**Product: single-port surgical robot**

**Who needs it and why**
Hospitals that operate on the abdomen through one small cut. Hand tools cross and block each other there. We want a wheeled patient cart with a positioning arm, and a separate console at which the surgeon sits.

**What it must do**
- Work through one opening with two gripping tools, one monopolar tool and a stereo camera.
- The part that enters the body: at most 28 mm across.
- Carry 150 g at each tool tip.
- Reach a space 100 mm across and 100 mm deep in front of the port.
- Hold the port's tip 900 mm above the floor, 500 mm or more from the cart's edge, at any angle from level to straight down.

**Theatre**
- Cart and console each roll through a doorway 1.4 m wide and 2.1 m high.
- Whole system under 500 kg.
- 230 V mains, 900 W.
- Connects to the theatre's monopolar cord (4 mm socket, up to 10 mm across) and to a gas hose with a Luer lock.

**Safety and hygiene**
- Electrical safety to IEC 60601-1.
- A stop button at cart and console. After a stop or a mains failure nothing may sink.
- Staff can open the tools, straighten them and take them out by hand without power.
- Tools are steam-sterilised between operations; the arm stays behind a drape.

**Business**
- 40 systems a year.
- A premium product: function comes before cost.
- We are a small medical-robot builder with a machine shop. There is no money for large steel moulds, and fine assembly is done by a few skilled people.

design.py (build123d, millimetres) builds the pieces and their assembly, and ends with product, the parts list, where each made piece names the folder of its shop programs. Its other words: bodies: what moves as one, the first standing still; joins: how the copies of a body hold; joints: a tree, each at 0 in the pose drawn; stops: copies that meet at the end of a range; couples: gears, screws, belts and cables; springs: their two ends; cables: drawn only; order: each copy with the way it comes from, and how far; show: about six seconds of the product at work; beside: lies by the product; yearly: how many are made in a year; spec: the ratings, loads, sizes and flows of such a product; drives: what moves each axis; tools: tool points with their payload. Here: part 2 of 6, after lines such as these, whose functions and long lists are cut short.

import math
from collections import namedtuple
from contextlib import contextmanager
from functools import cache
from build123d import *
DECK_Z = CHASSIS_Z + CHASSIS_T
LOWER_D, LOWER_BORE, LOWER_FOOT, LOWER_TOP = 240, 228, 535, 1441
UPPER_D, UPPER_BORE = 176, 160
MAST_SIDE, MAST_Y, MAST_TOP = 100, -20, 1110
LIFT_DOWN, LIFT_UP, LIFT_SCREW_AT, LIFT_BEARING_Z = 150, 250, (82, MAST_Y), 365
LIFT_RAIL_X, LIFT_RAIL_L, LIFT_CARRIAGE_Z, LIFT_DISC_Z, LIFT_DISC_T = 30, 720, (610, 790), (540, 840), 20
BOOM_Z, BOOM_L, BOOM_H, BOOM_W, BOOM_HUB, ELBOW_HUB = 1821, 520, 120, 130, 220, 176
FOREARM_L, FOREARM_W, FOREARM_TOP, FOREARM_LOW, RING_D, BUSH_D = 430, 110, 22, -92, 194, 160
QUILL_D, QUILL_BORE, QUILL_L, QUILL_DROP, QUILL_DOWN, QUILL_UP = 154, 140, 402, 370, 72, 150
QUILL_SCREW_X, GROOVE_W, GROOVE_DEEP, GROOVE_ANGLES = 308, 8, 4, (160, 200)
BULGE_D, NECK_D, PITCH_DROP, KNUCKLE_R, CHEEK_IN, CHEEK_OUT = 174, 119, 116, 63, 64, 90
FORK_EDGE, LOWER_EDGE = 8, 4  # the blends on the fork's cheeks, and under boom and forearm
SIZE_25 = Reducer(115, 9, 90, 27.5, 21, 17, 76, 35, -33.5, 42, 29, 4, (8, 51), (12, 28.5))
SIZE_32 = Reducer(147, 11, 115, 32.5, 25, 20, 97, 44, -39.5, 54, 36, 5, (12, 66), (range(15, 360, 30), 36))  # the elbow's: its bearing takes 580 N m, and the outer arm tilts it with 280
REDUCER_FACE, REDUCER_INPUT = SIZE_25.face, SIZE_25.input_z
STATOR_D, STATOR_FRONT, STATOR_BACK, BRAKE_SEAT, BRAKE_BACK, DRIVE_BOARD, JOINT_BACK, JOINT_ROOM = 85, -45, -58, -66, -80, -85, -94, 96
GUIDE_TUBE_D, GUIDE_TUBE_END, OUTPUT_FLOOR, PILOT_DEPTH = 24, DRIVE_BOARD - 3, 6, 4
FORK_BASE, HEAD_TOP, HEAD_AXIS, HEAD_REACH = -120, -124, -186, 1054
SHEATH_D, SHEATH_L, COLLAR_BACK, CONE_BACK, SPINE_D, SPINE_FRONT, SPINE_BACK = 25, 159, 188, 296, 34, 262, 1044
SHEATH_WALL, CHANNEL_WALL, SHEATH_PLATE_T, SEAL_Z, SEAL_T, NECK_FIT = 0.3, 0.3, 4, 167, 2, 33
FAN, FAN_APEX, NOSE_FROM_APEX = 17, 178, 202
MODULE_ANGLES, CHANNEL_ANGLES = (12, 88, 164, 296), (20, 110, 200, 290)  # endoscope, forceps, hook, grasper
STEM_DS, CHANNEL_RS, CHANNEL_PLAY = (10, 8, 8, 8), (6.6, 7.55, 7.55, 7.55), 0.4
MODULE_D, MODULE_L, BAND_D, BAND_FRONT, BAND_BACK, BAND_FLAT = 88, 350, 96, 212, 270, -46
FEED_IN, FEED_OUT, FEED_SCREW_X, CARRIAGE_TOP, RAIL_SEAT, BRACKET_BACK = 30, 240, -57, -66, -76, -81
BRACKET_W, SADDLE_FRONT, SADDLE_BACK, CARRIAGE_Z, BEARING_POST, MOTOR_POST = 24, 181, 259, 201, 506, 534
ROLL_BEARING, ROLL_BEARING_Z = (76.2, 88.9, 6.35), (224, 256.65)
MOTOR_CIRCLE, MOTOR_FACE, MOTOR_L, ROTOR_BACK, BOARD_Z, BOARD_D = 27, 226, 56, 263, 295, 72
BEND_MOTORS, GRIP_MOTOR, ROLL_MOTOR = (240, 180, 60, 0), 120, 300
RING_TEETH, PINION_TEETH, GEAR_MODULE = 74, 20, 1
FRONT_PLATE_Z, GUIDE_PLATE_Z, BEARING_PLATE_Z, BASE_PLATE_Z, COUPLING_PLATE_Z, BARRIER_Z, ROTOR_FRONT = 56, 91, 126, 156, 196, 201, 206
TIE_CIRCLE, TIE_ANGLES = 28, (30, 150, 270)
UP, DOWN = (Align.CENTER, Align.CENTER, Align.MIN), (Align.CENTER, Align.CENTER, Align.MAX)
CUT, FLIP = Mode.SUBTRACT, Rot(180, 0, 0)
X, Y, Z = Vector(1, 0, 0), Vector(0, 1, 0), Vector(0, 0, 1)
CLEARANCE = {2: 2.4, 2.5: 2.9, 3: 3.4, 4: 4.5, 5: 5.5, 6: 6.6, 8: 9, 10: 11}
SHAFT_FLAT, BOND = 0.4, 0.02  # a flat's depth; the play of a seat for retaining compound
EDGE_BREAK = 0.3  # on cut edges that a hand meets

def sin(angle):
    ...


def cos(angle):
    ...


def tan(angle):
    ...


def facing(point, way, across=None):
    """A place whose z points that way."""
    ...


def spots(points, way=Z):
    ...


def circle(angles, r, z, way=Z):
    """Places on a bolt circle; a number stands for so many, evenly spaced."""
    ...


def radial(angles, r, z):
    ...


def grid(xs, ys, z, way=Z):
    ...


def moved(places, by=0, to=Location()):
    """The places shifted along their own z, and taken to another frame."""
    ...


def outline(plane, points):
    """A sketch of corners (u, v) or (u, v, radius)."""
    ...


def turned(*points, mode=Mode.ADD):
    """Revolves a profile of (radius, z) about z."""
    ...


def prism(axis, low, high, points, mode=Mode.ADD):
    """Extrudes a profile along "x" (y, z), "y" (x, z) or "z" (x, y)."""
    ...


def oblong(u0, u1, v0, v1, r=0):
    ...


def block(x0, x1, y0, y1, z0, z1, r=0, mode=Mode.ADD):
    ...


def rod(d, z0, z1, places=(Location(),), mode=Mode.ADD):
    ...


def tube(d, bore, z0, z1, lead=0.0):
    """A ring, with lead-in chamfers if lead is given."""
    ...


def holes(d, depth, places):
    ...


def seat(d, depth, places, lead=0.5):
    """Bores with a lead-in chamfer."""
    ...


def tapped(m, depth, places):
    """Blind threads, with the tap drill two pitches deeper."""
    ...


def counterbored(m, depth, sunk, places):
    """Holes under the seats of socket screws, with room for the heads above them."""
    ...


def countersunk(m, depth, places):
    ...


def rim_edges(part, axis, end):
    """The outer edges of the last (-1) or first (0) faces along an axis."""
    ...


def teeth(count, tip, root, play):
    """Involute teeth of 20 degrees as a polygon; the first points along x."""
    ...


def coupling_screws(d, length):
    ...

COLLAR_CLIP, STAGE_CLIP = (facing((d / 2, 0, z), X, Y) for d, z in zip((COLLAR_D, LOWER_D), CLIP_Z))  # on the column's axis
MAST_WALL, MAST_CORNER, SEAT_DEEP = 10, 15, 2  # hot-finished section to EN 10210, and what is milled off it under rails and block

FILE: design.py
MAST_FACE, BLOCK_SEAT, LIFT_RAIL_W = MAST_Y + MAST_SIDE / 2 - SEAT_DEEP, MAST_SIDE / 2 - SEAT_DEEP, 20
RAIL_SEATS_FROM, MAST_RIB = MAST_TOP - LIFT_RAIL_L - 10, (LIFT_RAIL_W / 2 - LIFT_RAIL_X, LIFT_RAIL_X - LIFT_RAIL_W / 2 - 0.5)
CARRIER_FRONT, CARRIER_T = MAST_FACE + 30, 20
LIFT_RAILS = [facing((x, MAST_FACE, MAST_TOP - LIFT_RAIL_L), Y, Z) for x in (-LIFT_RAIL_X, LIFT_RAIL_X)]
LIFT_RAIL_SEATS = grid(range(30, LIFT_RAIL_L, 60), (0,), 9)
LIFT_CARRIAGES = [facing((x, MAST_FACE, z), Y, Z) for x in (-LIFT_RAIL_X, LIFT_RAIL_X) for z in LIFT_CARRIAGE_Z]
LIFT_CARRIAGE_THREADS = grid((-18, 18), (-16, 16), 30)
CARRIER_BOLTS = grid((-40, 0, 40), (CARRIER_FRONT + CARRIER_T / 2,), 0)
MAST_CAP_BOLTS = moved(circle(4, (MAST_SIDE - MAST_WALL) / 2, MAST_TOP + 10), 0, Pos(0, MAST_Y, 0))
LIFT_AXIS, BLOCK_LOW, BLOCK_OUT = Pos(*LIFT_SCREW_AT, 0), LIFT_BEARING_Z - 70, BLOCK_SEAT + 64
BLOCK_BOLTS = spots([(BLOCK_OUT, MAST_Y + y, BLOCK_LOW + z) for y in (-33, 33) for z in (13, 57)], X)
LIFT_NUT_BOLTS, SERVO_BOLTS = circle((60, 120, 240, 300), 23.5, -10, -Z), circle((45, 135, 225, 315), 35, -8, -Z)
LIFT_BUFFER, LIFT_CABLE_AT = Pos(70, MAST_Y - 40, LIFT_BEARING_Z), (-LIFT_SCREW_AT[0], MAST_Y)
STAGE_ANGLES = (45, 135, 225, 315)


def make_lift_mast():
    """Both rails' seats are milled in one set-up, flat within 0.03. The left rail is pushed against the rib between them, and the carriages line up the right one.
    The screw's block stands on the lower edge of a seat that is milled square to them."""
    half = MAST_SIDE / 2
    with BuildPart() as mast:
        block(-half, half, MAST_Y - half, MAST_Y + half, DECK_Z, MAST_TOP, MAST_CORNER)
        block(MAST_WALL - half, half - MAST_WALL, MAST_Y - half + MAST_WALL, MAST_Y + half - MAST_WALL, DECK_Z, MAST_TOP, MAST_CORNER - MAST_WALL, CUT)
        for x0, x1 in ((-MAST_SIDE, MAST_RIB[0]), (MAST_RIB[1], MAST_SIDE)):
            prism("y", MAST_FACE, MAST_Y + half, oblong(x0, x1, RAIL_SEATS_FROM, MAST_TOP + 20, 8), CUT)
        block(BLOCK_SEAT, half, MAST_Y - half, MAST_Y + half, BLOCK_LOW, LIFT_BEARING_Z + 1, mode=CUT)
        holes(5, MAST_WALL, [p for rail in LIFT_RAILS for p in moved(LIFT_RAIL_SEATS, -9, rail)])
        holes(8, MAST_WALL + 2, moved(BLOCK_BOLTS, BLOCK_SEAT - BLOCK_OUT))
        tapped(4, 12, moved(MAST_CAP_BOLTS, -10))
    return mast.part


def make_mast_cap():
    with BuildPart() as cap:
        block(-62, 62, MAST_Y - 62, MAST_Y + 62, MAST_TOP, MAST_TOP + 10, 10)
        holes(CLEARANCE[4], 10, MAST_CAP_BOLTS)
    return cap.part


def make_lift_block():
    top = [LIFT_AXIS * Pos(0, 0, LIFT_BEARING_Z)]
    with BuildPart() as piece:
        block(BLOCK_SEAT, BLOCK_OUT, MAST_Y - 50, MAST_Y + 50, BLOCK_LOW, LIFT_BEARING_Z)
        seat(31.99, 15.9, top)  # bearing 3201, N7
        holes(27, 70, top)
        rod(36, BLOCK_LOW, BLOCK_LOW + 48, [LIFT_AXIS], CUT)
        seat(50.05, 3, [LIFT_AXIS * Pos(0, 0, BLOCK_LOW) * FLIP])  # pilot of a 60 mm servo flange
        tapped(5, 10, moved(SERVO_BOLTS, -8, LIFT_AXIS * Pos(0, 0, BLOCK_LOW)))
        tapped(5, 9, [LIFT_BUFFER])
        rod(7, 0, 40, moved(coupling_screws(32, 38), -2, LIFT_AXIS * Pos(0, 0, BLOCK_LOW + 8)), CUT)  # key ways to the coupling
        holes(CLEARANCE[8], BLOCK_OUT - BLOCK_SEAT, BLOCK_BOLTS)
    return piece.part


def make_lift_carrier():
    low, high = LIFT_DISC_Z[0] + LIFT_DISC_T, LIFT_DISC_Z[1]
    with BuildPart() as carrier:
        block(-55, 55, CARRIER_FRONT, CARRIER_FRONT + CARRIER_T, low, high)
        holes(CLEARANCE[5], CARRIER_T, [p for carriage in LIFT_CARRIAGES for p in moved(LIFT_CARRIAGE_THREADS, CARRIER_T, carriage)])
        tapped(8, 18, moved(CARRIER_BOLTS, high) + [p * FLIP for p in moved(CARRIER_BOLTS, low)])
    return carrier.part


def make_lift_disc():
    with BuildPart() as disc:
        rod(LOWER_BORE - 0.3, 0, LIFT_DISC_T)
        block(-MAST_SIDE / 2 - 4, MAST_SIDE / 2 + 4, MAST_Y - MAST_SIDE / 2 - 4, MAST_FACE + 22, 0, LIFT_DISC_T, 8, CUT)
        holes(37, LIFT_DISC_T, spots([(*LIFT_SCREW_AT, LIFT_DISC_T), (*LIFT_CABLE_AT, LIFT_DISC_T)]))  # the nut finds its place before it is tightened
        holes(CLEARANCE[8], LIFT_DISC_T, moved(CARRIER_BOLTS, LIFT_DISC_T))
        holes(6, LIFT_DISC_T, moved(LIFT_NUT_BOLTS, -10, LIFT_AXIS))
        tapped(6, 12, radial(STAGE_ANGLES, LOWER_BORE / 2 - 0.15, LIFT_DISC_T / 2))
    return disc.part


# ---------------------------------------------------------------- the drive of swing, elbow, yaw and pitch

OUTPUT_BOLTS, ELBOW_BOLTS = (circle(*size.outputs, size.face + OUTPUT_FLOOR) for size in (SIZE_25, SIZE_32))
INPUT_BOLTS, BRAKE_BOLTS = circle(6, 17.75, REDUCER_INPUT - 4, -Z), circle(3, 44.5, BRAKE_BACK, -Z)
DRIVE_BOLTS, STATOR_LEAD = circle((60, 180, 300), 40, DRIVE_BOARD - 2, -Z), Rot(0, 0, 90) * Pos(36, 0, 0)
RIM = REDUCER_FACE - 3  # where a joint's housing ends


def make_reducer_case(size=SIZE_25):
    a, b, shaft, output = size.body / 2, size.flange / 2, size.input_d / 2 + 0.1, size.out / 2 + 0.1
    with BuildPart() as case:
        turned((shaft, -size.depth), (a, -size.depth), (a, 0), (b, 0), (b, size.thick), (a, size.thick), (a, size.rim), (output, size.rim), (output, -2), (shaft, -2))
        holes(CLEARANCE[size.m], size.thick, circle(*size.bolts, size.thick))
    return case.part


def make_reducer_output(size=SIZE_25):
    with BuildPart() as output:
        tube(size.out, size.shaft + 0.2, -1.9, size.face)
        holes(size.shaft + 1, PILOT_DEPTH, [Pos(0, 0, size.face)])  # pilot bore, H7
        holes(size.m, 3 * size.m - 4, circle(*size.outputs, size.face))
    return output.part


def make_wave_generator(size=SIZE_25):
    with BuildPart() as shaft:
        turned((size.bore / 2, size.input_z), (size.input_d / 2, size.input_z), (size.input_d / 2, -20), (size.shaft / 2, -20), (size.shaft / 2, size.face - PILOT_DEPTH - 1), (size.bore / 2, size.face - PILOT_DEPTH - 1))
        if size == SIZE_25:
            holes(3, 8, moved(INPUT_BOLTS, -4))
    return shaft.part


def rotor_seats():
    """The seats of motor rotor, brake disc and encoder ring on a rotor shaft, as (radius, z)."""
    back = BRAKE_BACK - 3
    return [(26.5, STATOR_FRONT + 1), (25.48, STATOR_FRONT + 1), (25.48, STATOR_BACK - 1.5), (24.98, STATOR_BACK - 2), (23.98, STATOR_BACK - 2), (23.98, back + 0.5), (23.48, back), (21.5, back)]


def make_rotor_shaft():
    front = REDUCER_INPUT + 1.5
    with BuildPart() as shaft:
        turned((14.5, REDUCER_INPUT), (21.02, REDUCER_INPUT), (21.02, front - 0.3), (21.32, front), (26.5, front), *rotor_seats(), (21.5, REDUCER_INPUT - 4), (14.5, REDUCER_INPUT - 4))
        holes(CLEARANCE[3], 4, INPUT_BOLTS)
    return shaft.part


def make_elbow_shaft():
    """Its spigot is pressed into the wave generator's bore, up to the shoulder."""
    end, spigot = SIZE_32.input_z, SIZE_32.bore / 2 + 0.03
    with BuildPart() as shaft:
        turned((14.5, end + 15), (spigot - 0.5, end + 15), (spigot, end + 14.5), (spigot, end), (26.5, end), *rotor_seats(), (21.5, end - 5), (14.5, end - 5))
    return shaft.part


def make_motor_stator():
    with BuildPart() as stator:
        tube(STATOR_D, 62, STATOR_BACK, STATOR_FRONT)
        tube(79, 63, STATOR_BACK - 5, STATOR_FRONT + 5, 1.5)
    return stator.part


def make_brake():
    with BuildPart() as brake:
        tube(JOINT_ROOM - 1, 63.2, BRAKE_BACK, BRAKE_SEAT)
        holes(CLEARANCE[3], BRAKE_SEAT - BRAKE_BACK, BRAKE_BOLTS)
        holes(3, 7, moved(DRIVE_BOLTS, DRIVE_BOARD - 2 - BRAKE_BACK))
        rod(5, BRAKE_BACK, BRAKE_SEAT, [STATOR_LEAD], CUT)
    return brake.part


def make_ring_drive():
    """Servo drive on three feet, with a read head for the rotor's encoder and one in its bore for the output's."""
    with BuildPart() as drive:
        tube(JOINT_ROOM - 2, 30, DRIVE_BOARD - 2, DRIVE_BOARD)
        rod(6, DRIVE_BOARD - 2 - BRAKE_BACK, 0, DRIVE_BOLTS)
        for angle in range(0, 360, 120):
            with Locations(Rot(0, 0, angle) * Pos(32, 0, DRIVE_BOARD - 2)):
                Box(14, 26, 4, align=DOWN)
        holes(CLEARANCE[3], BRAKE_BACK - DRIVE_BOARD + 2, DRIVE_BOLTS)
    return drive.part


def make_guide_tube(size=SIZE_25):
    """Leads the cables through the joint, and the output's angle back to the servo drive."""
    with BuildPart() as piece:
        tube(GUIDE_TUBE_D, GUIDE_TUBE_D - 3, GUIDE_TUBE_END, size.face + OUTPUT_FLOOR)
    return piece.part


def make_elbow_tube():
    return make_guide_tube(SIZE_32)


def drive_cavity(frame, front=RIM, back=JOINT_BACK, size=SIZE_25):
    """Seats of reducer, stator and brake."""
    floor = size.depth + 0.5
    rod(size.flange + 2, 0, front, [frame], CUT)
    seat(size.body + 0.05, floor, [frame])
    seat(STATOR_D + 0.05, -floor - STATOR_BACK, [frame * Pos(0, 0, -floor)])
    rod(STATOR_D - 4, BRAKE_SEAT, STATOR_BACK, [frame], CUT)
    rod(JOINT_ROOM, back, BRAKE_SEAT, [frame], CUT)
    tapped(size.m, 2 * size.m + 1, moved(circle(*size.bolts, 0), 0, frame))
    tapped(3, 7, moved(BRAKE_BOLTS, BRAKE_BACK - BRAKE_SEAT, frame))


def output_seat(frame, pilot=True):
    """The floor by which a link is screwed to the reducer's output."""
    if pilot:
        seat(SIZE_25.out + 0.05, 2, [frame * Pos(0, 0, REDUCER_FACE - 2) * FLIP])
    holes(CLEARANCE[4], OUTPUT_FLOOR, moved(OUTPUT_BOLTS, 0, frame))
    rod(GUIDE_TUBE_D + 0.1, REDUCER_FACE, REDUCER_FACE + OUTPUT_FLOOR, [frame], CUT)


# ---------------------------------------------------------------- column

SWING_BEARING_Z, SWING_BEARING = LOWER_TOP - 22, (80, 165, 22)
SWING_DRIVE, LOWER_END, UPPER_FOOT, BOOM_SOCKET = Pos(0, 0, SWING_BEARING_Z - 2 - REDUCER_FACE), LOWER_TOP - 31, LOWER_TOP + 5, 3
OUTER_RING_BOLTS, INNER_RING_BOLTS = circle(10, 74, LOWER_TOP - 5.4), circle(10, 48.5, LOWER_TOP + 10)
TIE_RODS, BOOM_FLOOR, SHIM_T = circle(STAGE_ANGLES, 66, 0), 20, 2
STAGE_BOLTS = [p for z in (LIFT_DISC_Z[0] + LIFT_DISC_T / 2, LIFT_DISC_Z[1] + LIFT_DISC_T / 2, LOWER_END - 13) for p in radial(STAGE_ANGLES, LOWER_D / 2, z)]


def make_lower_stage():
    """The discs and spigots in both stages are finished to suit the bore of each lot of tube."""
    with BuildPart() as stage:
        tube(LOWER_D, LOWER_BORE, LOWER_FOOT, LOWER_END)
        countersunk(6, 7, STAGE_BOLTS)
        holes(4, 7, [STAGE_CLIP])
    return stage.part


def make_swing_housing():
    low, spigot = SWING_DRIVE.position.Z + JOINT_BACK, LOWER_BORE / 2 - 0.1
    with BuildPart() as housing:
        turned((0, low), (56, low), (56, LOWER_END - 25, 6), (spigot - 1, LOWER_END - 25), (spigot, LOWER_END - 24), (spigot, LOWER_END), (LOWER_D / 2, LOWER_END), (LOWER_D / 2, LOWER_TOP, 16), (0, LOWER_TOP))
        seat(SWING_BEARING[1] + 0.05, SWING_BEARING[2], [Pos(0, 0, LOWER_TOP)])
        holes(128, 4, [Pos(0, 0, SWING_BEARING_Z)])
        drive_cavity(SWING_DRIVE, RIM + 1)
        tapped(5, 10, moved(OUTER_RING_BOLTS, 5.4 - SWING_BEARING[2]))
        tapped(6, 12, moved(STAGE_BOLTS[8:], spigot - LOWER_D / 2))
    return housing.part


def make_swing_ring(outer):
    """One ring of the crossed roller bearing, where it lies in the column."""
    with BuildPart() as ring:
        if outer:
            tube(SWING_BEARING[1], 124.1, SWING_BEARING_Z, LOWER_TOP)
            counterbored(5, SWING_BEARING[2], 6, OUTER_RING_BOLTS)
        else:
            tube(123.9, SWING_BEARING[0], SWING_BEARING_Z, LOWER_TOP)
            holes(5, SWING_BEARING[2], moved(INNER_RING_BOLTS, -10))
    return ring.part


def make_swing_shim(stock=0):
    """Ground for each joint to the gap that is measured between reducer and foot, within 0.01, so that the foot's screws load neither crossed roller bearing"""
    low, top = REDUCER_FACE - stock, REDUCER_FACE + SHIM_T + stock
    with BuildPart() as shim:
        tube(SIZE_25.out, GUIDE_TUBE_D + 6, low, top)
        rod(CLEARANCE[4], low, top, circle(*SIZE_25.outputs, 0), CUT)
    return shim.part


def make_column_foot():
    face = SWING_DRIVE.position.Z + REDUCER_FACE
    low, top, pilot, spigot = face + SHIM_T, UPPER_FOOT + 20, SWING_BEARING[0] / 2 - 0.02, UPPER_BORE / 2 - 0.1
    with BuildPart() as foot:
        turned((0, low), (pilot - 0.5, low), (pilot, low + 0.5), (pilot, LOWER_TOP), (60, LOWER_TOP), (60, LOWER_TOP + 1), (UPPER_D / 2, LOWER_TOP + 1), (UPPER_D / 2, UPPER_FOOT), (spigot, UPPER_FOOT),
               (spigot, top - 1), (spigot - 1, top), (54, top), (54, LOWER_TOP + 10), (34, LOWER_TOP + 10), (34, face + OUTPUT_FLOOR), (0, face + OUTPUT_FLOOR))
        output_seat(SWING_DRIVE, False)
        holes(CLEARANCE[5], 10, INNER_RING_BOLTS)
        holes(10, top - LOWER_TOP - 1, moved(TIE_RODS, top))
    return foot.part


def make_upper_stage():
    with BuildPart() as stage:
        tube(UPPER_D, UPPER_BORE, UPPER_FOOT, BOOM_Z + BOOM_SOCKET)
    return stage.part


# ---------------------------------------------------------------- boom; z from its underside

ELBOW_DRIVE, ELBOW_PILOT, HOSE_Z, COVER_T = Pos(BOOM_L, 0, BOOM_H - SIZE_32.rim), 4, 53, 2
BOOM_HOSE = facing((-BOOM_HUB / 2, 0, HOSE_Z), -X)
BOOM_CONNECTOR, HEAD_CONNECTOR = (-30, 22), (-20, 10)  # their ends along their holes
HUB_CAP_D, HUB_CAP_T, HUB_CAP_BOLTS = 190, 4, circle(4, 87.5, BOOM_H)
BOOM_POCKETS, BOOM_OPENING = ((135, 262), (282, 440)), oblong(122, BOOM_L + 62, -59, 59, 30)
BOOM_COVER_BOLTS = grid((170, 350, BOOM_L + 30), (-52, 52), 0, -Z)
GUSSET_L, GUSSET_H, GUSSET_T = 330, 121, 20
GUSSET_BOLTS = spots([(108, 0, -14), (272, 0, -3)], -Z)


def link_outline(first, width, length, second, start=0):
    """Two round hubs and the beam between them."""
    with BuildSketch() as sketch:
        if first:
            Circle(first / 2)
        with Locations((length, 0)):
            Circle(second / 2)
        with Locations((start, 0)):
            Rectangle(length - start, width, align=(Align.MIN, Align.CENTER))
        fillet(sketch.vertices().filter_by(lambda v: abs(abs(v.Y) - width / 2) < 0.01), 20)
    return sketch.sketch


def make_boom():
    with BuildPart() as boom:
        extrude(link_outline(BOOM_HUB, BOOM_W, BOOM_L, ELBOW_HUB), BOOM_H)
        fillet(rim_edges(boom.part, Axis.Z, -1), 12)
        fillet(rim_edges(boom.part, Axis.Z, 0), LOWER_EDGE)
        rod(HUB_CAP_D + 0.4, BOOM_H - HUB_CAP_T, BOOM_H, mode=CUT)
        rod(UPPER_BORE, BOOM_FLOOR, BOOM_H, mode=CUT)
        rod(90, 0, BOOM_FLOOR, mode=CUT)
        rod(UPPER_D + 0.2, 0, BOOM_SOCKET, mode=CUT)
        holes(CLEARANCE[10], BOOM_FLOOR, moved(TIE_RODS, BOOM_FLOOR))
        prism("z", 0, COVER_T, BOOM_OPENING, CUT)
        for x0, x1 in BOOM_POCKETS:
            block(x0, x1, -46, 46, 0, 96, 14, CUT)
        block(BOOM_POCKETS[0][1] - 20, BOOM_L, 12, 34, 0, 26, mode=CUT)  # cable way
        drive_cavity(ELBOW_DRIVE, SIZE_32.rim, SIZE_32.rim - BOOM_H, SIZE_32)
        holes(25, BOOM_HUB / 2 + BOOM_POCKETS[0][0] + 5, [BOOM_HOSE])
        tapped(4, 8, moved(HUB_CAP_BOLTS, -HUB_CAP_T) + moved(BOOM_COVER_BOLTS, -COVER_T))
        tapped(6, 16, [facing((p.position.X, 0, COVER_T * k), -Z) for k, p in enumerate(GUSSET_BOLTS)])
    return boom.part


def make_connector(d, back, nose, nut=0):
    """A round bulkhead connector, bonded in a hole of that size, with a hose's plug and its coupling nut on it."""
    with BuildPart() as connector:
        rod(d - 0.08, back, nose)
        if nut:
            rod(nut, 2, nose - 4)
        chamfer(connector.edges().filter_by(GeomType.CIRCLE), 0.8)
    return connector.part


def make_hose_gland():
    """Grips a hose's end; the wires run on through it uncut."""
    with BuildPart() as gland:
        turned((5, -16), (6.96, -16), (6.96, 0), (12, 0), (12, GLAND_L, 2), (9.1, GLAND_L), (9.1, 3), (5, 3))
    return gland.part


def make_hub_cap():
    with BuildPart() as cap:
        rod(HUB_CAP_D, BOOM_H - HUB_CAP_T, BOOM_H)
        countersunk(4, HUB_CAP_T, HUB_CAP_BOLTS)
    return cap.part


def make_boom_cover():
    with BuildPart() as cover:
        extrude(offset(outline(Plane.XY, BOOM_OPENING), -0.3, mode=Mode.PRIVATE), COVER_T)
        holes(CLEARANCE[4], COVER_T, BOOM_COVER_BOLTS)
        holes(CLEARANCE[6], COVER_T, moved(GUSSET_BOLTS[1:], -3))
    return cover.part


def make_gusset():
    """Lies flat: x along the boom, y up."""
    root = UPPER_D / 2 + 0.1
    with BuildPart() as gusset:
        with BuildSketch(Plane.XY.offset(-GUSSET_T / 2)):
            with BuildLine():
                Polyline((root + 3, -GUSSET_H), (root, -GUSSET_H), (root, 0), (GUSSET_L, 0), (GUSSET_L, -3))
                RadiusArc((GUSSET_L, -3), (root + 3, -GUSSET_H), -330)
            make_face()
        extrude(amount=GUSSET_T)
        counterbored(6, 14, GUSSET_H, moved(GUSSET_BOLTS, 0, Rot(-90, 0, 0)))
    return gusset.part


# ---------------------------------------------------------------- forearm and quill; z from the tongue's underside

TONGUE_D, BEAM_START, LID_T, MOTOR_ROOF, BUSH_L, BUSH_FLANGE, KEY_L = 170, 100, 3, -16, 40, 176, 12
QUILL_AXIS, QUILL_SCREW = Pos(FOREARM_L, 0, 0), Pos(QUILL_SCREW_X, 0, 0)
QUILL_LOW, CAP_T, CAP_CROWN, BRACKET_T = -300, 17, 122, 12
QUILL_TOP = QUILL_LOW + QUILL_L
MAST_BACK, MAST_FRONT, MAST_W, MAST_FOOT, MAST_ROOF, MAST_HEIGHT, MAST_OUTLETS = 276, 350, 50, 252, 295, 304, (180, 232)
LID_BOLTS = circle((90, 180, 270), 52, FOREARM_TOP) + spots([(158, 0, FOREARM_TOP)])
FOREARM_OPENING = oblong(BEAM_START + 8, 346, -50, 50, 12)
FOREARM_COVER_BOLTS = grid((130, 250), (-44, 44), FOREARM_LOW, -Z)
BUSH_BOLTS, MAST_BOLTS = circle(STAGE_ANGLES, 84, 0), grid((262,), (-16, 16), FOREARM_TOP + 10)
BUSHES = [QUILL_AXIS * Pos(0, 0, FOREARM_TOP), QUILL_AXIS * Pos(0, 0, FOREARM_LOW) * FLIP]
QUILL_BUFFER, QUILL_NUT_BOLTS = Pos(338, 0, FOREARM_TOP), circle((90, 270), 14, -6, -Z)
CAP_BOLTS, HOUSING_BOLTS = radial((0, 90, 270), QUILL_D / 2, QUILL_TOP - 10), radial((0, 60, 120, 240, 300), QUILL_D / 2, QUILL_LOW + 12)
BRACKET_BOLTS, CAP_HOLE = grid((-49, -20, 9), (0,), QUILL_TOP + CAP_T + BRACKET_T), Pos(40, 0, QUILL_TOP + CAP_T)
ELBOW_OUTPUT, ELBOW_FLOOR = Pos(0, 0, ELBOW_PILOT - SIZE_32.face), ELBOW_PILOT + OUTPUT_FLOOR
QUILL_DRIVE, QUILL_DRIVE_BOLTS = Pos(200, -26, MOTOR_ROOF) * FLIP, grid((-39, 39), (0,), 3)


def lid_outline(play):
    with BuildSketch(Plane.XY.offset(FOREARM_TOP - LID_T)) as sketch:
        Circle(59 + play)
        with Locations((83, 0)):
            RectangleRounded(166 + 2 * play, 36 + 2 * play, 12 + play)
        fillet(sketch.vertices().filter_by(lambda v: 50 < v.X < 60 and v.Y != 0 and abs(v.Y) < 20), 10 - play)
    return sketch.sketch


def make_forearm():
    with BuildPart() as forearm:
        extrude(link_outline(TONGUE_D, FOREARM_W, FOREARM_L, RING_D), FOREARM_TOP)
        extrude(link_outline(0, FOREARM_W, FOREARM_L, RING_D, BEAM_START), FOREARM_LOW)
        fillet(rim_edges(forearm.part, Axis.Z, 0), LOWER_EDGE)
        fillet(rim_edges(forearm.part, Axis.Z, -1), 8)
        rod(BUSH_D, FOREARM_LOW, FOREARM_TOP, [QUILL_AXIS], CUT)
        holes(BUSH_FLANGE + 0.4, 4, BUSHES)
        seat(SIZE_32.out + 0.05, ELBOW_PILOT, [FLIP])
        rod(GUIDE_TUBE_D + 0.1, ELBOW_PILOT, ELBOW_FLOOR, mode=CUT)
        countersunk(5, OUTPUT_FLOOR, moved(ELBOW_BOLTS, 0, ELBOW_OUTPUT))
        extrude(lid_outline(0.3), LID_T, mode=CUT)
        rod(86, ELBOW_FLOOR, FOREARM_TOP, mode=CUT)
        block(0, 149, -9, 9, ELBOW_FLOOR, FOREARM_TOP, 8.9, CUT)  # cable way
        holes(17.8, FOREARM_TOP - MOTOR_ROOF, [Pos(140.1, 0, FOREARM_TOP)])
        prism("z", FOREARM_LOW, FOREARM_LOW + COVER_T, FOREARM_OPENING, CUT)
        block(BEAM_START + 16, 343, -38, 38, FOREARM_LOW, MOTOR_ROOF, 11, CUT)
        seat(21.99, 7, [QUILL_SCREW * Pos(0, 0, FOREARM_TOP)])  # bearing 708, N7
        rod(18, 0, FOREARM_TOP, [QUILL_SCREW], CUT)
        rod(24, MOTOR_ROOF, 12, [QUILL_SCREW], CUT)
        rod(50.05, MOTOR_ROOF, MOTOR_ROOF + 3, [QUILL_SCREW], CUT)  # pilot of a 60 mm servo flange
        rod(5, 0, FOREARM_W, moved(coupling_screws(19, 22), 0, QUILL_SCREW * Pos(0, 0, MOTOR_ROOF + 4)), CUT)  # key ways to the coupling
        holes(10, FOREARM_TOP - MOTOR_ROOF, [Pos(MAST_BACK - 5, 0, FOREARM_TOP)])
        tapped(5, 10, moved(SERVO_BOLTS, -8, QUILL_SCREW * Pos(0, 0, MOTOR_ROOF)))
        tapped(5, 9, [QUILL_BUFFER])
        tapped(3, 7, moved(QUILL_DRIVE_BOLTS, -3, QUILL_DRIVE))
        tapped(6, 12, moved(MAST_BOLTS, -10))
        tapped(4, 9, moved(LID_BOLTS, -LID_T) + moved(FOREARM_COVER_BOLTS, -COVER_T))
        tapped(3, 7, [p for bush in BUSHES for p in moved(BUSH_BOLTS, -4, bush)])
    return forearm.part


def make_quill_drive():
    with BuildPart() as drive:
        block(-43, 43, -10, 10, 0, 3)
        block(-35, 35, -10, 10, 3, 40, 2)
        holes(CLEARANCE[3], 3, QUILL_DRIVE_BOLTS)
    return drive.part


def make_forearm_lid():
    with BuildPart() as lid:
        extrude(lid_outline(0), LID_T)
        countersunk(4, LID_T, LID_BOLTS)
    return lid.part


def make_forearm_cover():
    with BuildPart() as cover:
        extrude(offset(outline(Plane.XY.offset(FOREARM_LOW), FOREARM_OPENING), -0.3, mode=Mode.PRIVATE), COVER_T)
        rod(BUSH_FLANGE + 1, FOREARM_LOW, FOREARM_LOW + COVER_T, [QUILL_AXIS], CUT)
        holes(CLEARANCE[4], COVER_T, FOREARM_COVER_BOLTS)
    return cover.part


KEY_RELIEF_D, KEY_RELIEFS = 3.6, [Rot(0, 0, a) * Pos(QUILL_D / 2 - 0.4, side * (GROOVE_W / 2 + 1.75), 0) for a in GROOVE_ANGLES for side in (-1, 1)]


def make_plain_bush():
    """The quill's lower guide; its flange's outer face lies on z = 0. It has no keys, so the two bushes needn't be clocked alike"""
    with BuildPart() as bush:
        rod(BUSH_FLANGE, -4, 0)
        rod(BUSH_D - 0.04, -BUSH_L, 0)
        rod(QUILL_D + 0.1, -BUSH_L, 0, mode=CUT)
        countersunk(3, 4, BUSH_BOLTS)
    return bush.part

def make_quill_bush(relieved=True):
    """The upper guide, whose two keys run in the quill's grooves."""
    with BuildPart() as bush:
        add(make_plain_bush())
        with Locations(*[Rot(0, 0, a) * Pos(QUILL_D / 2 - GROOVE_DEEP + 0.5, 0, 0) for a in GROOVE_ANGLES]):
            Box(GROOVE_DEEP + 1, GROOVE_W - 0.1, KEY_L, align=(Align.MIN, Align.CENTER, Align.MAX))
        if relieved:
            holes(KEY_RELIEF_D, KEY_L, KEY_RELIEFS)
    return bush.part


def make_quill():
    with BuildPart() as quill:
        tube(QUILL_D - 0.02, QUILL_BORE, QUILL_LOW, QUILL_TOP)
        chamfer(rim_edges(quill.part, Axis.Z, 0) + rim_edges(quill.part, Axis.Z, -1), EDGE_BREAK)
        for angle in GROOVE_ANGLES:
            plane = Plane(facing((0, 0, 0), (cos(angle), sin(angle), 0), Z)).offset(QUILL_D / 2 - GROOVE_DEEP)
            extrude(outline(plane, oblong(QUILL_LOW + 22, QUILL_TOP + 20, -GROOVE_W / 2, GROOVE_W / 2, GROOVE_W / 2 - 0.01)), 2 * GROOVE_DEEP, mode=CUT)
        countersunk(6, 8, CAP_BOLTS + HOUSING_BOLTS)
    return quill.part


def make_quill_cap():
    spigot, top = QUILL_BORE / 2 - 0.1, QUILL_TOP + CAP_T
    with BuildPart() as cap:
        turned((0, QUILL_TOP - 3), (52, QUILL_TOP - 3), (52, QUILL_TOP - 18), (spigot - 1, QUILL_TOP - 18), (spigot, QUILL_TOP - 17), (spigot, QUILL_TOP), (QUILL_D / 2 - 4.5, QUILL_TOP),
               (QUILL_D / 2 - 4.5, QUILL_TOP + 3), (CAP_CROWN / 2, QUILL_TOP + 9), (CAP_CROWN / 2, top, 3), (0, top))
        tapped(6, 11, moved(CAP_BOLTS, spigot - QUILL_D / 2))
        tapped(8, 14, moved(BRACKET_BOLTS, -BRACKET_T))
        holes(14, CAP_T + 3, [CAP_HOLE])
    return cap.part


def make_nut_bracket():
    low, nut = QUILL_TOP + CAP_T, Pos(QUILL_SCREW_X - FOREARM_L, 0, QUILL_TOP + CAP_T)
    with BuildPart() as bracket:
        block(nut.position.X - 13, 24, -19.5, 19.5, low, low + BRACKET_T, 5)
        rod(19.2, 0, BRACKET_T, [nut], CUT)
        holes(4, BRACKET_T, moved(QUILL_NUT_BOLTS, -6, nut))
        holes(CLEARANCE[8], BRACKET_T, BRACKET_BOLTS)
    return bracket.part


MAST_HOSES = [facing((MAST_BACK + 9, side * MAST_W / 2, z), Y * side, X) for side, z in zip((1, -1), MAST_OUTLETS)]
GLAND_L, ELBOW_GLAND_AXIS, ELBOW_GLAND_L = 12, 10, 20
MAST_TAPER, FLUTE_Y, FLUTE_W, FLUTE_DEEP = ((MAST_FRONT, 250), (MAST_FRONT - 20, MAST_HEIGHT)), 14, 8, 1


def make_elbow_gland():
    """Grips a 12 mm hose, which leaves along x."""
    outlet = [facing((0, 0, ELBOW_GLAND_AXIS), X)]
    with BuildPart() as gland:
        turned((0, -16), (6.96, -16), (6.96, 0), (9.5, 0), (9.5, 20, 6), (0, 20))
        rod(17, 0, ELBOW_GLAND_L, outlet)
        rod(10, -16, ELBOW_GLAND_AXIS + 4, mode=CUT)
        rod(12.2, 0, ELBOW_GLAND_L, outlet, CUT)
    return gland.part


def make_quill_mast():
    half, wall = MAST_W / 2, MAST_BACK + 17
    with BuildPart() as mast:
        prism("x", MAST_BACK, MAST_FRONT, [(-half, FOREARM_TOP), (half, FOREARM_TOP), (half, MAST_HEIGHT, 12), (-half, MAST_HEIGHT, 12)])
        block(MAST_FOOT, MAST_BACK, -half, half, FOREARM_TOP, FOREARM_TOP + 10)
        prism("x", wall, MAST_FRONT, [(-21, 0), (21, 0), (21, MAST_ROOF, 9), (-21, MAST_ROOF, 9)], CUT)
        prism("x", MAST_BACK, MAST_BACK + 9, oblong(-5, 5, FOREARM_TOP + 22, MAST_HEIGHT - 12, 4.9), CUT)  # cable groove
        for y in (-FLUTE_Y, FLUTE_Y):
            prism("x", MAST_BACK, MAST_BACK + FLUTE_DEEP, oblong(y - FLUTE_W / 2, y + FLUTE_W / 2, FOREARM_TOP + 22, MAST_HEIGHT + 10, FLUTE_W / 2 - 0.01), CUT)
        prism("y", -half, half, [*MAST_TAPER, (MAST_FRONT, MAST_HEIGHT)], CUT)
        holes(14, half, MAST_HOSES)
        with Locations(*moved(MAST_HOSES, -half)):  # the drill's point
            Cone(0, 7, 4.2, align=DOWN, mode=CUT)
        holes(10, 10, [Pos(MAST_BACK - 5, 0, FOREARM_TOP + 10)])
        holes(CLEARANCE[6], 10, MAST_BOLTS)
    return mast.part


# ---------------------------------------------------------------- wrist

YAW_DRIVE = Pos(0, 0, -QUILL_DROP) * FLIP  # on the quill's axis
WRIST_END = PITCH_DROP - KNUCKLE_R
PITCH_DRIVE = facing((0, CHEEK_IN - REDUCER_FACE, 0), Y, X)  # about the pitch axis
KNUCKLE_HALF, SIDE_LID_D, SIDE_LID_T, PIVOT_L = CHEEK_IN - 1, 118, 8, 42
KNUCKLE_BOLTS = grid((-51.5, 51.5), (-15, 15), KNUCKLE_R - 14, -Z)
SIDE_LID = facing((0, -KNUCKLE_HALF, 0), -Y, X)
SIDE_LID_BOLTS, KNUCKLE_EDGE = circle(STAGE_ANGLES, 53.5, 0), 3
CHEEK_R, PIVOT_D, PILOT_D, PIN_GROOVE, PIN_GROOVE_DEEP, PIN_SCREW_ANGLE = 42, 16, SIZE_25.shaft + 1, 17, 1.5, 15
PIN_SEATS = [(facing((0, side * CHEEK_OUT, 0), Y * side), d) for side, d in ((-1, PIVOT_D), (1, PILOT_D))]  # near and far
PIN_SCREWS = [facing((0, side * (CHEEK_OUT - PIN_GROOVE), 0), (cos(PIN_SCREW_ANGLE), 0, sin(PIN_SCREW_ANGLE))) * Pos(0, 0, d / 2 + 10) for side, d in ((-1, PIVOT_D), (1, PILOT_D))]  # where their threads begin
BULGE_SEAM = (-3, -1.5)
CORE_BOLTS, CORE_LOW, CORE_ENDS = grid((-50, 44), (-28, 28), FORK_BASE - 20, -Z), HEAD_AXIS - 25, (-66, 60)


def make_yaw_housing():
    """z points down from the reducer's seat."""
    tube_end, spigot = -QUILL_DROP - QUILL_LOW, QUILL_BORE / 2 - 0.1
    with BuildPart() as housing:
        turned((0, RIM), (BULGE_D / 2 - 2, RIM), (BULGE_D / 2, RIM - 2), (BULGE_D / 2, -12, 10), (NECK_D / 2, -48), (NECK_D / 2, -56), (QUILL_D / 2 - 4, tube_end + 8), (QUILL_D / 2, tube_end + 4), (QUILL_D / 2, tube_end),
               (spigot, tube_end), (spigot, JOINT_BACK + 1), (spigot - 1, JOINT_BACK), (0, JOINT_BACK))
        with BuildPart(mode=CUT):  # the seam above the bulge's band
            tube(BULGE_D + 2, BULGE_D - 2, *BULGE_SEAM)
        rims = ((BULGE_D / 2, BULGE_SEAM[0]), (BULGE_D / 2, BULGE_SEAM[1]), (QUILL_D / 2, tube_end))
        chamfer([e for e in housing.edges().filter_by(GeomType.CIRCLE) if any(math.dist((e.radius, e.arc_center.Z), rim) < 0.01 for rim in rims)], EDGE_BREAK)
        drive_cavity(Location())
        tapped(6, 11, moved(HOUSING_BOLTS, spigot - QUILL_D / 2, YAW_DRIVE.inverse()))
    return housing.part


def make_wrist_plate():
    """z points down from the reducer's seat."""
    floor = REDUCER_FACE + OUTPUT_FLOOR
    with BuildPart() as plate:
        turned((0, RIM + 1), (BULGE_D / 2 - 2, RIM + 1), (BULGE_D / 2, RIM + 3), (BULGE_D / 2, RIM + 15, 8), (67, WRIST_END), (49, WRIST_END), (49, floor), (0, floor))
        output_seat(Location())
        tapped(5, 12, moved(KNUCKLE_BOLTS, -14, FLIP * Pos(0, 0, -PITCH_DROP)))
    return plate.part


def make_knuckle():
    with BuildPart() as knuckle:
        rod(2 * KNUCKLE_R, 0, 2 * KNUCKLE_HALF, [SIDE_LID * FLIP])
        block(-KNUCKLE_R, KNUCKLE_R, -KNUCKLE_HALF, KNUCKLE_HALF, 0, KNUCKLE_R)
        fillet([e for end in (0, -1) for e in rim_edges(knuckle.part, Axis.Y, end)], KNUCKLE_EDGE)
        drive_cavity(PITCH_DRIVE, RIM + 2, JOINT_BACK - 10)
        holes(SIDE_LID_D + 0.05, SIDE_LID_T, [SIDE_LID])
        tapped(4, 10, moved(SIDE_LID_BOLTS, -SIDE_LID_T, SIDE_LID))
        counterbored(5, 14, 2 * KNUCKLE_R, KNUCKLE_BOLTS)
        holes(10, 20, [Pos(0, -42, KNUCKLE_R)])  # cable way
    return knuckle.part


def make_knuckle_lid():
    with BuildPart() as lid:
        rod(SIDE_LID_D, -SIDE_LID_T, 0)
        seat(23.99, 5, [Location()])  # bearing 6802, N7
        holes(20, SIDE_LID_T, [Location()])
        countersunk(4, SIDE_LID_T, SIDE_LID_BOLTS)
    return lid.part


def make_fork():
    """About the pitch axis; x runs back."""
    with BuildPart() as fork:
        with BuildSketch(Plane.XZ.offset(-CHEEK_OUT)):
            with BuildLine():
                Polyline((-80, FORK_BASE), (92, FORK_BASE), (92, FORK_BASE + 14))
                back = Line((92, FORK_BASE + 14), (CHEEK_R * cos(25), CHEEK_R * sin(25)))
                crown = RadiusArc(back @ 1, (-CHEEK_R * cos(15), CHEEK_R * sin(15)), -CHEEK_R)
                Polyline(crown @ 1, (-80, FORK_BASE + 14), (-80, FORK_BASE))
            make_face()
        extrude(amount=2 * CHEEK_OUT)
        fillet(rim_edges(fork.part, Axis.Y, 0) + rim_edges(fork.part, Axis.Y, -1), FORK_EDGE)
        for start, floor in ((-100, -72), (50, -100)):
            prism("x", start, 100, [(-CHEEK_IN, floor, 10), (CHEEK_IN, floor, 10), (CHEEK_IN, 50), (-CHEEK_IN, 50)], CUT)
        counterbored(4, OUTPUT_FLOOR, CHEEK_OUT, moved(OUTPUT_BOLTS, 0, PITCH_DRIVE))
        for place, d in PIN_SEATS:  # bored in line, H7
            holes(d, CHEEK_OUT - CHEEK_IN, [place])
        holes(4, 11, PIN_SCREWS)
        rod(CLEARANCE[4], 0, CHEEK_R, PIN_SCREWS, CUT)
        tapped(8, 18, moved(CORE_BOLTS, -20))
    return fork.part


def capped_pin(d):
    """The outer end of a pin that slides into a cheek's bore, as (radius, z): a groove for its set screw, and one under its cap for a puller's claws."""
    r, floor = d / 2 - 0.01, d / 2 - PIN_GROOVE_DEEP
    return [(r, -PIN_GROOVE - 2.1), (floor, -PIN_GROOVE - 2.1), (floor, 2.1 - PIN_GROOVE), (r, 2.1 - PIN_GROOVE), (r, 0), (19.5, 0), (19.5, 1.5), (22, 1.5), (22, 4, 2), (0, 4)]


def make_pivot_pin():
    """Slides by hand through the near cheek and into its bearing, behind which no anvil would find room. Medium-strength retaining compound holds the inner ring, and gives way to the puller."""
    journal, shoulder = (15 - BOND) / 2, CHEEK_IN - CHEEK_OUT  # bearing 6802
    with BuildPart() as pin:
        turned((0, -PIVOT_L), (journal - 0.3, -PIVOT_L), (journal, 0.3 - PIVOT_L), (journal, shoulder), (PIVOT_D / 2 - 0.01, shoulder + 0.5), *capped_pin(PIVOT_D))
    return pin.part


def make_fork_pilot():
    """Goes through the far cheek into the reducer's pilot bore, and centres the fork on it before the screws are tightened"""
    r, end = PILOT_D / 2 - 0.01, CHEEK_IN - CHEEK_OUT - PILOT_DEPTH + 0.5
    with BuildPart() as pilot:
        turned((0, -3), (12, -3), (12, end), (r - 0.5, end), (r, end + 0.5), *capped_pin(PILOT_D))
    return pilot.part


# ---------------------------------------------------------------- head

SPINE_BOLTS, HEAD_COVER_BOLTS = grid((-52, -24), (0,), CORE_LOW, -Z), grid((8, 40), (0,), CORE_LOW - 4, -Z)
BOARD_BOLTS, PLUG_CIRCLE, SUPPLY_PLUG, TOOL_PLUG, INDEX_PLUG = circle(TIE_ANGLES, 31, 1.6), 30.5, (0, 28.5), (0, -22), (-18, 11)
HOME_ANGLE, HOME_CIRCLE = 283, 33.5  # the Hall switch that finds the roll's zero
FEED_PLUGS, BRAKE_PLUGS = (180, 240, 120, 0), (300, 300, 60, 60)
HEAD_BOARD = facing((CORE_ENDS[1] + 6, 0, HEAD_TOP - 46), X, Y)
HUB_BOARD, HUB_SIZE = facing((-3, 46, HEAD_TOP - 32), Y, -X), (100, 56)  # the distribution board
HUB_BOLTS, HUB_INLET, HUB_OUTLETS, HUB_PLUG_H = grid((-28.5, 28.5), (-22, 22), 1.6), (0, 16), [(x, -7) for x in (37, 18.5, 0, -18.5, -37)], 11
HEAD_SECTIONS = ((-118, 30, 26, HEAD_AXIS + 30, HEAD_AXIS - 30), (-80, 88, 52, HEAD_TOP, -244), (92, 88, 52, HEAD_TOP, -232), (136, 46, 30, HEAD_TOP - 8, -222))  # x, half widths, top, bottom
HEAD_HOSE = facing((112, 0, HEAD_TOP + 2), (0.5, 0, 1))
HEAD_LEADS = [facing(p, w) for p, w in (((-96, 24, -138), (-0.6, 0, 1)), ((-96, -24, -138), (-0.6, 0, 1)), ((-72, -36, -246), (0, 0, -1)), ((-72, 36, -246), (0, 0, -1)))]
TIP = Pos(-HEAD_REACH, 0, HEAD_AXIS) * facing((0, 0, 0), X, Z)  # the sheath's tip; z runs back, x up
BRACKET_FRONT, RAIL_FRONT, RAIL_L = SADDLE_FRONT - FEED_IN - 5, SADDLE_FRONT - FEED_IN + 1, 345
CONE_BOLT_ANGLE = 230
CONE_BOLTS = [p for z in (SPINE_FRONT + 8, CONE_BACK - 8) for p in radial((CONE_BOLT_ANGLE,), SPINE_D / 2 + 7, z)]
FIN_T, FIN_BOLTS = 8, spots([(RAIL_SEAT, 0, z) for z in (205, 320)], X)


def module_frame(angle):
    """A drive module's nose, from the sheath's tip."""
    return Rot(0, 0, angle) * Pos(0, 0, FAN_APEX) * Rot(0, FAN, 0) * Pos(0, 0, NOSE_FROM_APEX)


FIN = facing((0, 0, 0), Y, Z)  # a fin lies flat: x along the spine, y outward


def make_head_spacer():
    with BuildPart() as spacer:
        block(-79, 91, FORK_EDGE - CHEEK_OUT, CHEEK_OUT - FORK_EDGE, HEAD_TOP, FORK_BASE, 4)
        holes(CLEARANCE[8], FORK_BASE - HEAD_TOP, moved(CORE_BOLTS, -16))
    return spacer.part


def make_head_core():
    with BuildPart() as core:
        block(*CORE_ENDS, -40, 40, CORE_LOW, HEAD_TOP)
        seat(SPINE_D + 0.05, SPINE_BACK - HEAD_REACH - CORE_ENDS[0], [facing((CORE_ENDS[0], 0, HEAD_AXIS), -X)])
        counterbored(8, 16, 80, CORE_BOLTS)
        holes(CLEARANCE[6], 10, SPINE_BOLTS)
        tapped(4, 10, moved(HEAD_COVER_BOLTS, -4))
        tapped(3, 8, moved(BOARD_BOLTS, -7.6, HEAD_BOARD) + moved(HUB_BOLTS, -7.6, HUB_BOARD))
    return core.part


def make_distribution_board():
    with BuildPart() as board:
        Box(*HUB_SIZE, 1.6, align=UP)
        holes(3.2, 1.6, HUB_BOLTS)
    return board.part


def head_form(w):
    """Sections of the head's cover, w inside its outer face."""
    return [outline(Plane.YZ.offset(x + w * (k == 0) - w * (k == 3)), [(w - b, z0 + w, 16 - w), (b - w, z0 + w, 16 - w), (a - w, z1 - w, 4), (w - a, z1 - w, 4)]) for k, (x, a, b, z1, z0) in enumerate(HEAD_SECTIONS)]


def make_head_cover():
    with BuildPart() as cover:
        loft(head_form(0), ruled=True)
        loft([outline(Plane.YZ.offset(x), oblong(-w, w, z - h, z + h, 8)) for x, w, z, h in ((135, 24, -190, 26), (166, 14, -204, 15))])  # handle
        prism("y", -16, 16, [(156, -262, 6), (172, -262, 6), (188, -152, 6), (172, -152, 6)])
        loft(head_form(3.5), ruled=True, mode=CUT)
        block(-72, 86, -72, 72, HEAD_TOP - 8, HEAD_TOP, 6, CUT)
        rod(16, -4, 20, HEAD_COVER_BOLTS)
        counterbored(4, 4, 30, HEAD_COVER_BOLTS)
        rod(12, 0, 40, SPINE_BOLTS, CUT)
        holes(SPINE_D + 14, 10, [facing((HEAD_SECTIONS[0][0], 0, HEAD_AXIS), -X)])
        block(HEAD_SECTIONS[0][0], -70, -SPINE_D / 2 - 0.5, SPINE_D / 2 + 0.5, HEAD_AXIS, HEAD_TOP, mode=CUT)  # lets the cover drop off the spine
        rod(21, -22, 10, [HEAD_HOSE], CUT)
        rod(7, -16, 10, HEAD_LEADS, CUT)
    return cover.part


def make_spine():
    with BuildPart() as spine:
        tube(SPINE_D, SPINE_D - 10, SPINE_FRONT, SPINE_BACK)
        holes(6, 6, moved(SPINE_BOLTS, -8, TIP.inverse()))
        holes(5, 6, moved(CONE_BOLTS, -7))
    return spine.part


def make_fin():
    flat = FIN.inverse() * module_frame(0)
    front, back = ((flat * Pos(BRACKET_BACK, 0, z)).position for z in (160, 330))
    with BuildPart() as fin:
        prism("z", -FIN_T / 2, FIN_T / 2, [(front.X, SPINE_D / 2), (back.X + 70, SPINE_D / 2), (back.X + 70, SPINE_D / 2 + 4), (back.X, back.Y), (front.X, front.Y)])
        prism("z", -FIN_T, FIN_T, [(front.X + 70, SPINE_D / 2 + 8, 4), (back.X + 44, SPINE_D / 2 + 8, 5), (back.X - 4, back.Y - 16, 10)], CUT)
        tapped(4, 10, moved(FIN_BOLTS, BRACKET_BACK - RAIL_SEAT, flat))
    return fin.part


def channels():
    return [Rot(0, 0, a) * Pos(r, 0, 0) for a, r in zip(CHANNEL_ANGLES, CHANNEL_RS)]


def make_sheath():
    with BuildPart() as sheath:
        tube(SHEATH_D, SHEATH_D - 2 * SHEATH_WALL, 0, SHEATH_L)
    return sheath.part


def channel_tube(d):
    """Drawn tube, brazed between the sheath's plates on a mandrel that keeps the three bores in line"""
    with BuildPart() as piece:
        tube(d + CHANNEL_PLAY + 2 * CHANNEL_WALL, d + CHANNEL_PLAY, SHEATH_PLATE_T, SHEATH_L - SHEATH_PLATE_T)
    return piece.part


def make_channel_tube():
    return channel_tube(STEM_DS[1])


def make_scope_channel_tube():
    return channel_tube(STEM_DS[0])


def make_sheath_plate():
    """Plugs an end of the sheath. The gas passes its small hole, and between the channels' tubes."""
    with BuildPart() as plate:
        rod(SHEATH_D - 2 * SHEATH_WALL - 0.05, 0, SHEATH_PLATE_T)
        for place, d in zip(channels(), STEM_DS):
            rod(d + CHANNEL_PLAY, 0, SHEATH_PLATE_T, [place], CUT)
        rod(3, 0, SHEATH_PLATE_T, [GAS_HOLE], CUT)
    return plate.part


CONE_FRONT, COLLAR_R, GAS_HOLE = SEAL_Z + 0.8 * SEAL_T, 21, circle((68,), 10.1, 0)[0]  # the cone's neck squeezes the seal by a fifth
COLLAR_SCREW, GAS_PORT = (radial((245,), COLLAR_R, z)[0] for z in (COLLAR_BACK - 9, (SHEATH_L + SEAL_Z) / 2))
CONE_BORE, CONE_BORE_END, FUNNEL_END, CONE_GROOVE = 28, FEED_OUT + 14, -135, oblong(-6, 6, -225, -60, 5.99)  # the bore takes the rigid base stems at the feeds' outer end
LINER_ROOM, BEND_ROOM = 2, 8


def make_sheath_collar():
    a, b, room = SHEATH_D / 2 + 0.04, NECK_FIT / 2 + 0.025, SHEATH_D / 2 - SHEATH_WALL
    with BuildPart() as collar:
        turned((a, 145), (SHEATH_D / 2 + 1, 145), (COLLAR_R, 155), (COLLAR_R, COLLAR_BACK - 1), (COLLAR_R - 1, COLLAR_BACK), (b + 0.5, COLLAR_BACK), (b, COLLAR_BACK - 0.5), (b, SEAL_Z), (room, SEAL_Z), (room, SHEATH_L), (a, SHEATH_L))
        holes(4, 5, [COLLAR_SCREW])
        holes(5, 9.5, [GAS_PORT])
    return collar.part


def make_stopcock():
    """For the insufflator's hose, with a Luer lock; it stands open."""
    with BuildPart() as cock:
        turned((0, -6), (2.5, -6), (2.5, 0), (4, 0), (4, 14), (3.2, 14), (3.2, 21), (3.9, 21), (3.9, 23), (0, 23))
        rod(7, -5, 9, [facing((0, 0, 8), X, Z)])
        block(7, 9, -2, 2, 8, 22)
        rod(2.5, -6, 23, mode=CUT)
    return cock.part


def make_sheath_seal():
    """Its lips are stretched a tenth by the stems."""
    with BuildPart() as seal:
        rod(NECK_FIT, SEAL_Z, SEAL_Z + SEAL_T)
        for place, d in zip(channels(), STEM_DS):
            rod(0.9 * d, SEAL_Z, SEAL_Z + SEAL_T, [place], CUT)
    return seal.part


def make_duckbill(d):
    with BuildPart() as valve:
        turned((d / 2, SHEATH_L + 1), (d / 2 + 0.3, SHEATH_L + 1), (d / 2 + 0.5, SEAL_Z), (d / 2, SEAL_Z))
    return valve.part


def make_guide_cone():
    """The endoscope's groove is open right through the neck: with the thumb screw and the endoscope's locking ring undone, sheath and endoscope come off the arm together, without power."""
    a, b, socket = CONE_BORE / 2, NECK_FIT / 2 - 0.025, SPINE_D / 2 + 0.03
    with BuildPart() as cone:
        turned((0, CONE_BORE_END), (a, CONE_BORE_END), (a, CONE_FRONT), (b - 0.5, CONE_FRONT), (b, CONE_FRONT + 0.5), (b, COLLAR_BACK), (17.5, COLLAR_BACK), (41.5, CONE_BACK - 2), (39.5, CONE_BACK),
               (socket + 0.5, CONE_BACK), (socket, CONE_BACK - 0.5), (socket, SPINE_FRONT), (0, SPINE_FRONT))
        for angle, d in zip(MODULE_ANGLES, STEM_DS):
            rod(d + LINER_ROOM, FUNNEL_END, -60, [module_frame(angle)], CUT)
            room = (d + BEND_ROOM) / 2  # for the stem's bend; it ends in the drill's point
            revolve(outline(Plane(module_frame(angle) * Rot(90, 0, 0)), [(0, -NOSE_FROM_APEX), (room, -NOSE_FROM_APEX), (room, FUNNEL_END), (0, FUNNEL_END + room / tan(59))]), Axis(module_frame(angle)), mode=CUT)
        extrude(outline(Plane(module_frame(MODULE_ANGLES[0]) * facing((0, 0, 0), X, Y)), CONE_GROOVE), 40, mode=CUT)  # the endoscope's groove
        counterbored(5, 8, 20, CONE_BOLTS)
        holes(4.1, 4, moved([COLLAR_SCREW], b - COLLAR_R))  # takes the tip of the collar's screw
    return cone.part

# ---------------------------------------------------------------- drive module

FEED_AXIS = Pos(FEED_SCREW_X, 0, 0)
FEED_RAIL, FEED_CARRIAGE = facing((RAIL_SEAT, 0, RAIL_FRONT), X, Z), facing((RAIL_SEAT, 0, CARRIAGE_Z), X, Z)
FEED_RAIL_SEATS, FEED_CARRIAGE_THREADS = grid([12.5 + 20 * k for k in range(17)], (0,), 3.4), grid((-8, 8), (-7.5, 7.5), CARRIAGE_TOP - RAIL_SEAT)
POST_T, POST_TOP, SADDLE_LOW_TOP, FEED_BEARING_SEAT, FEED_MOTOR_L = 6, -48, -51, 13 + BOND, 58
FEED_NUT, FEED_NUT_BOLTS = FEED_AXIS * Pos(0, 0, SADDLE_BACK) * FLIP, circle((90, 270), 10.5, -3.5, -Z)
FEED_MOTOR, FEED_MOTOR_THREADS = FEED_AXIS * Pos(0, 0, MOTOR_POST + POST_T) * FLIP, circle((90, 270), 8.5, 0)
STATOR_BOLTS = spots([(CARRIAGE_TOP, y, z) for y in (-10, 10) for z in (242.5, 249)], -X)
REAR_SCREWS = radial((70, 290), ROLL_BEARING[1] / 2 + 2.85, BAND_BACK - 3.5)
MOTOR_THREADS, DOWELS, TOOL_DOWELS = circle((90, 270), 5, 0), grid((0,), (14, -11), 0), grid((16, -14), (0,), 0)
DRIVE_ANGLES, COVER_WALL = (*BEND_MOTORS, GRIP_MOTOR), 2.5
LOCK_D, LOCK_PITCH, LOCK_FRONT, LOCK_BACK, PLATE_D, MOTOR_FLOOR, GEAR_Z = 80, 1, BARRIER_Z - 2, ROTOR_FRONT - 2, 72, 3, (215, 223)
LOCK_CORE, BARRIER_FLANGE, BARRIER_COVER_T, BARRIER_SCREWS = LOCK_D - 1.1 * LOCK_PITCH, ROTOR_FRONT + 1, 1, radial(TIE_ANGLES, MODULE_D / 2, ROTOR_FRONT + 3.3)
TONGUE_W, TONGUE_H, DISC_FLANGE, COUPLING_FLOAT = 2.8, 1.5, (ROTOR_FRONT - 2.4, ROTOR_FRONT - 1.05), 3.2
FEED_RAIL_BOLTS, HOME_SWITCH, SWITCH_SEAT = FEED_RAIL_SEATS[::3], facing((RAIL_SEAT, 8.5, CARRIAGE_Z + FEED_OUT + 29), X, Z), 4
SCOPE_FEED, LIMIT_SWITCH_L = 65, 22  # how far the endoscope is drawn back with its head on
LIMIT_SWITCH = facing((RAIL_SEAT, 8, CARRIAGE_Z + 13 + SCOPE_FEED), X, Z)  # the carriage's steel body comes over it there
INDEX_D, INDEX_L, INDEX_GAP, ADAPTER_L, ISOLATOR_L = 3, 12, 0.6, 20, 12
HOME_MAGNET = radial((HOME_ANGLE,), 41.05, BOARD_Z + 6)[0] * FLIP
HUB_D, MOTOR_SHAFT, BACKLASH, PLUG_D, TOOL_PLUG_D, SOCKET_L = 12, 2.98, 0.1, 10, 20, 8  # the contacts lie within a circle of 7: 6.5 of creepage to the instrument's metal, 4.5 to the rotor
DOG_SCREW, PINION_SCREW = radial((0,), HUB_D / 2, 216.5)[0], radial((0,), HUB_D / 2, GEAR_Z[0] - 3.5)[0]
INDEX_SENSOR = DOG_SCREW * Pos(0, 0, -HUB_D - INDEX_GAP - INDEX_L)  # its tail; it looks at the dog from the rotor's bore
RING_OUTLINE = teeth(RING_TEETH, 1.25, 0.65, -BACKLASH)


def on_motor_circle(angle, z=0):
    return Rot(0, 0, angle) * Pos(MOTOR_CIRCLE, 0, z)


def make_feed_bracket():
    back, half = MOTOR_POST + POST_T, BRACKET_W / 2
    with BuildPart() as bracket:
        prism("y", -half, half, [(BRACKET_BACK, BRACKET_FRONT), (CARRIAGE_TOP + 2, BRACKET_FRONT), (CARRIAGE_TOP + 2, BRACKET_FRONT + 5), (RAIL_SEAT, BRACKET_FRONT + 5), (RAIL_SEAT, BEARING_POST), (POST_TOP, BEARING_POST),
                                 (POST_TOP, BEARING_POST + POST_T), (CARRIAGE_TOP, BEARING_POST + POST_T), (CARRIAGE_TOP, MOTOR_POST), (POST_TOP, MOTOR_POST), (POST_TOP, back), (BRACKET_BACK, back)])
        rod(FEED_BEARING_SEAT, BEARING_POST + 1, back, [FEED_AXIS], CUT)  # bearing 686 and the motor's pilot
        rod(11, BEARING_POST, back, [FEED_AXIS], CUT)
        rod(CLEARANCE[2], 0, back - BEARING_POST, moved(FEED_MOTOR_THREADS, 0, FEED_MOTOR), CUT)
        holes(3, RAIL_SEAT - BRACKET_BACK, moved(FEED_RAIL_BOLTS, -3.4, FEED_RAIL))
        countersunk(4, RAIL_SEAT - BRACKET_BACK, FIN_BOLTS)
        holes(2, RAIL_SEAT - BRACKET_BACK, [HOME_SWITCH])
        holes(4, RAIL_SEAT - BRACKET_BACK, [LIMIT_SWITCH])
    return bracket.part


def make_home_switch():
    """Senses the carriage at the feed's outer end."""
    with BuildPart() as switch:
        block(-8, 8, -3.5, 3.5, 0, 6, 0.5)
        rod(2.2, 0, 6, mode=CUT)
        rod(4.3, SWITCH_SEAT, 6, mode=CUT)
    return switch.part
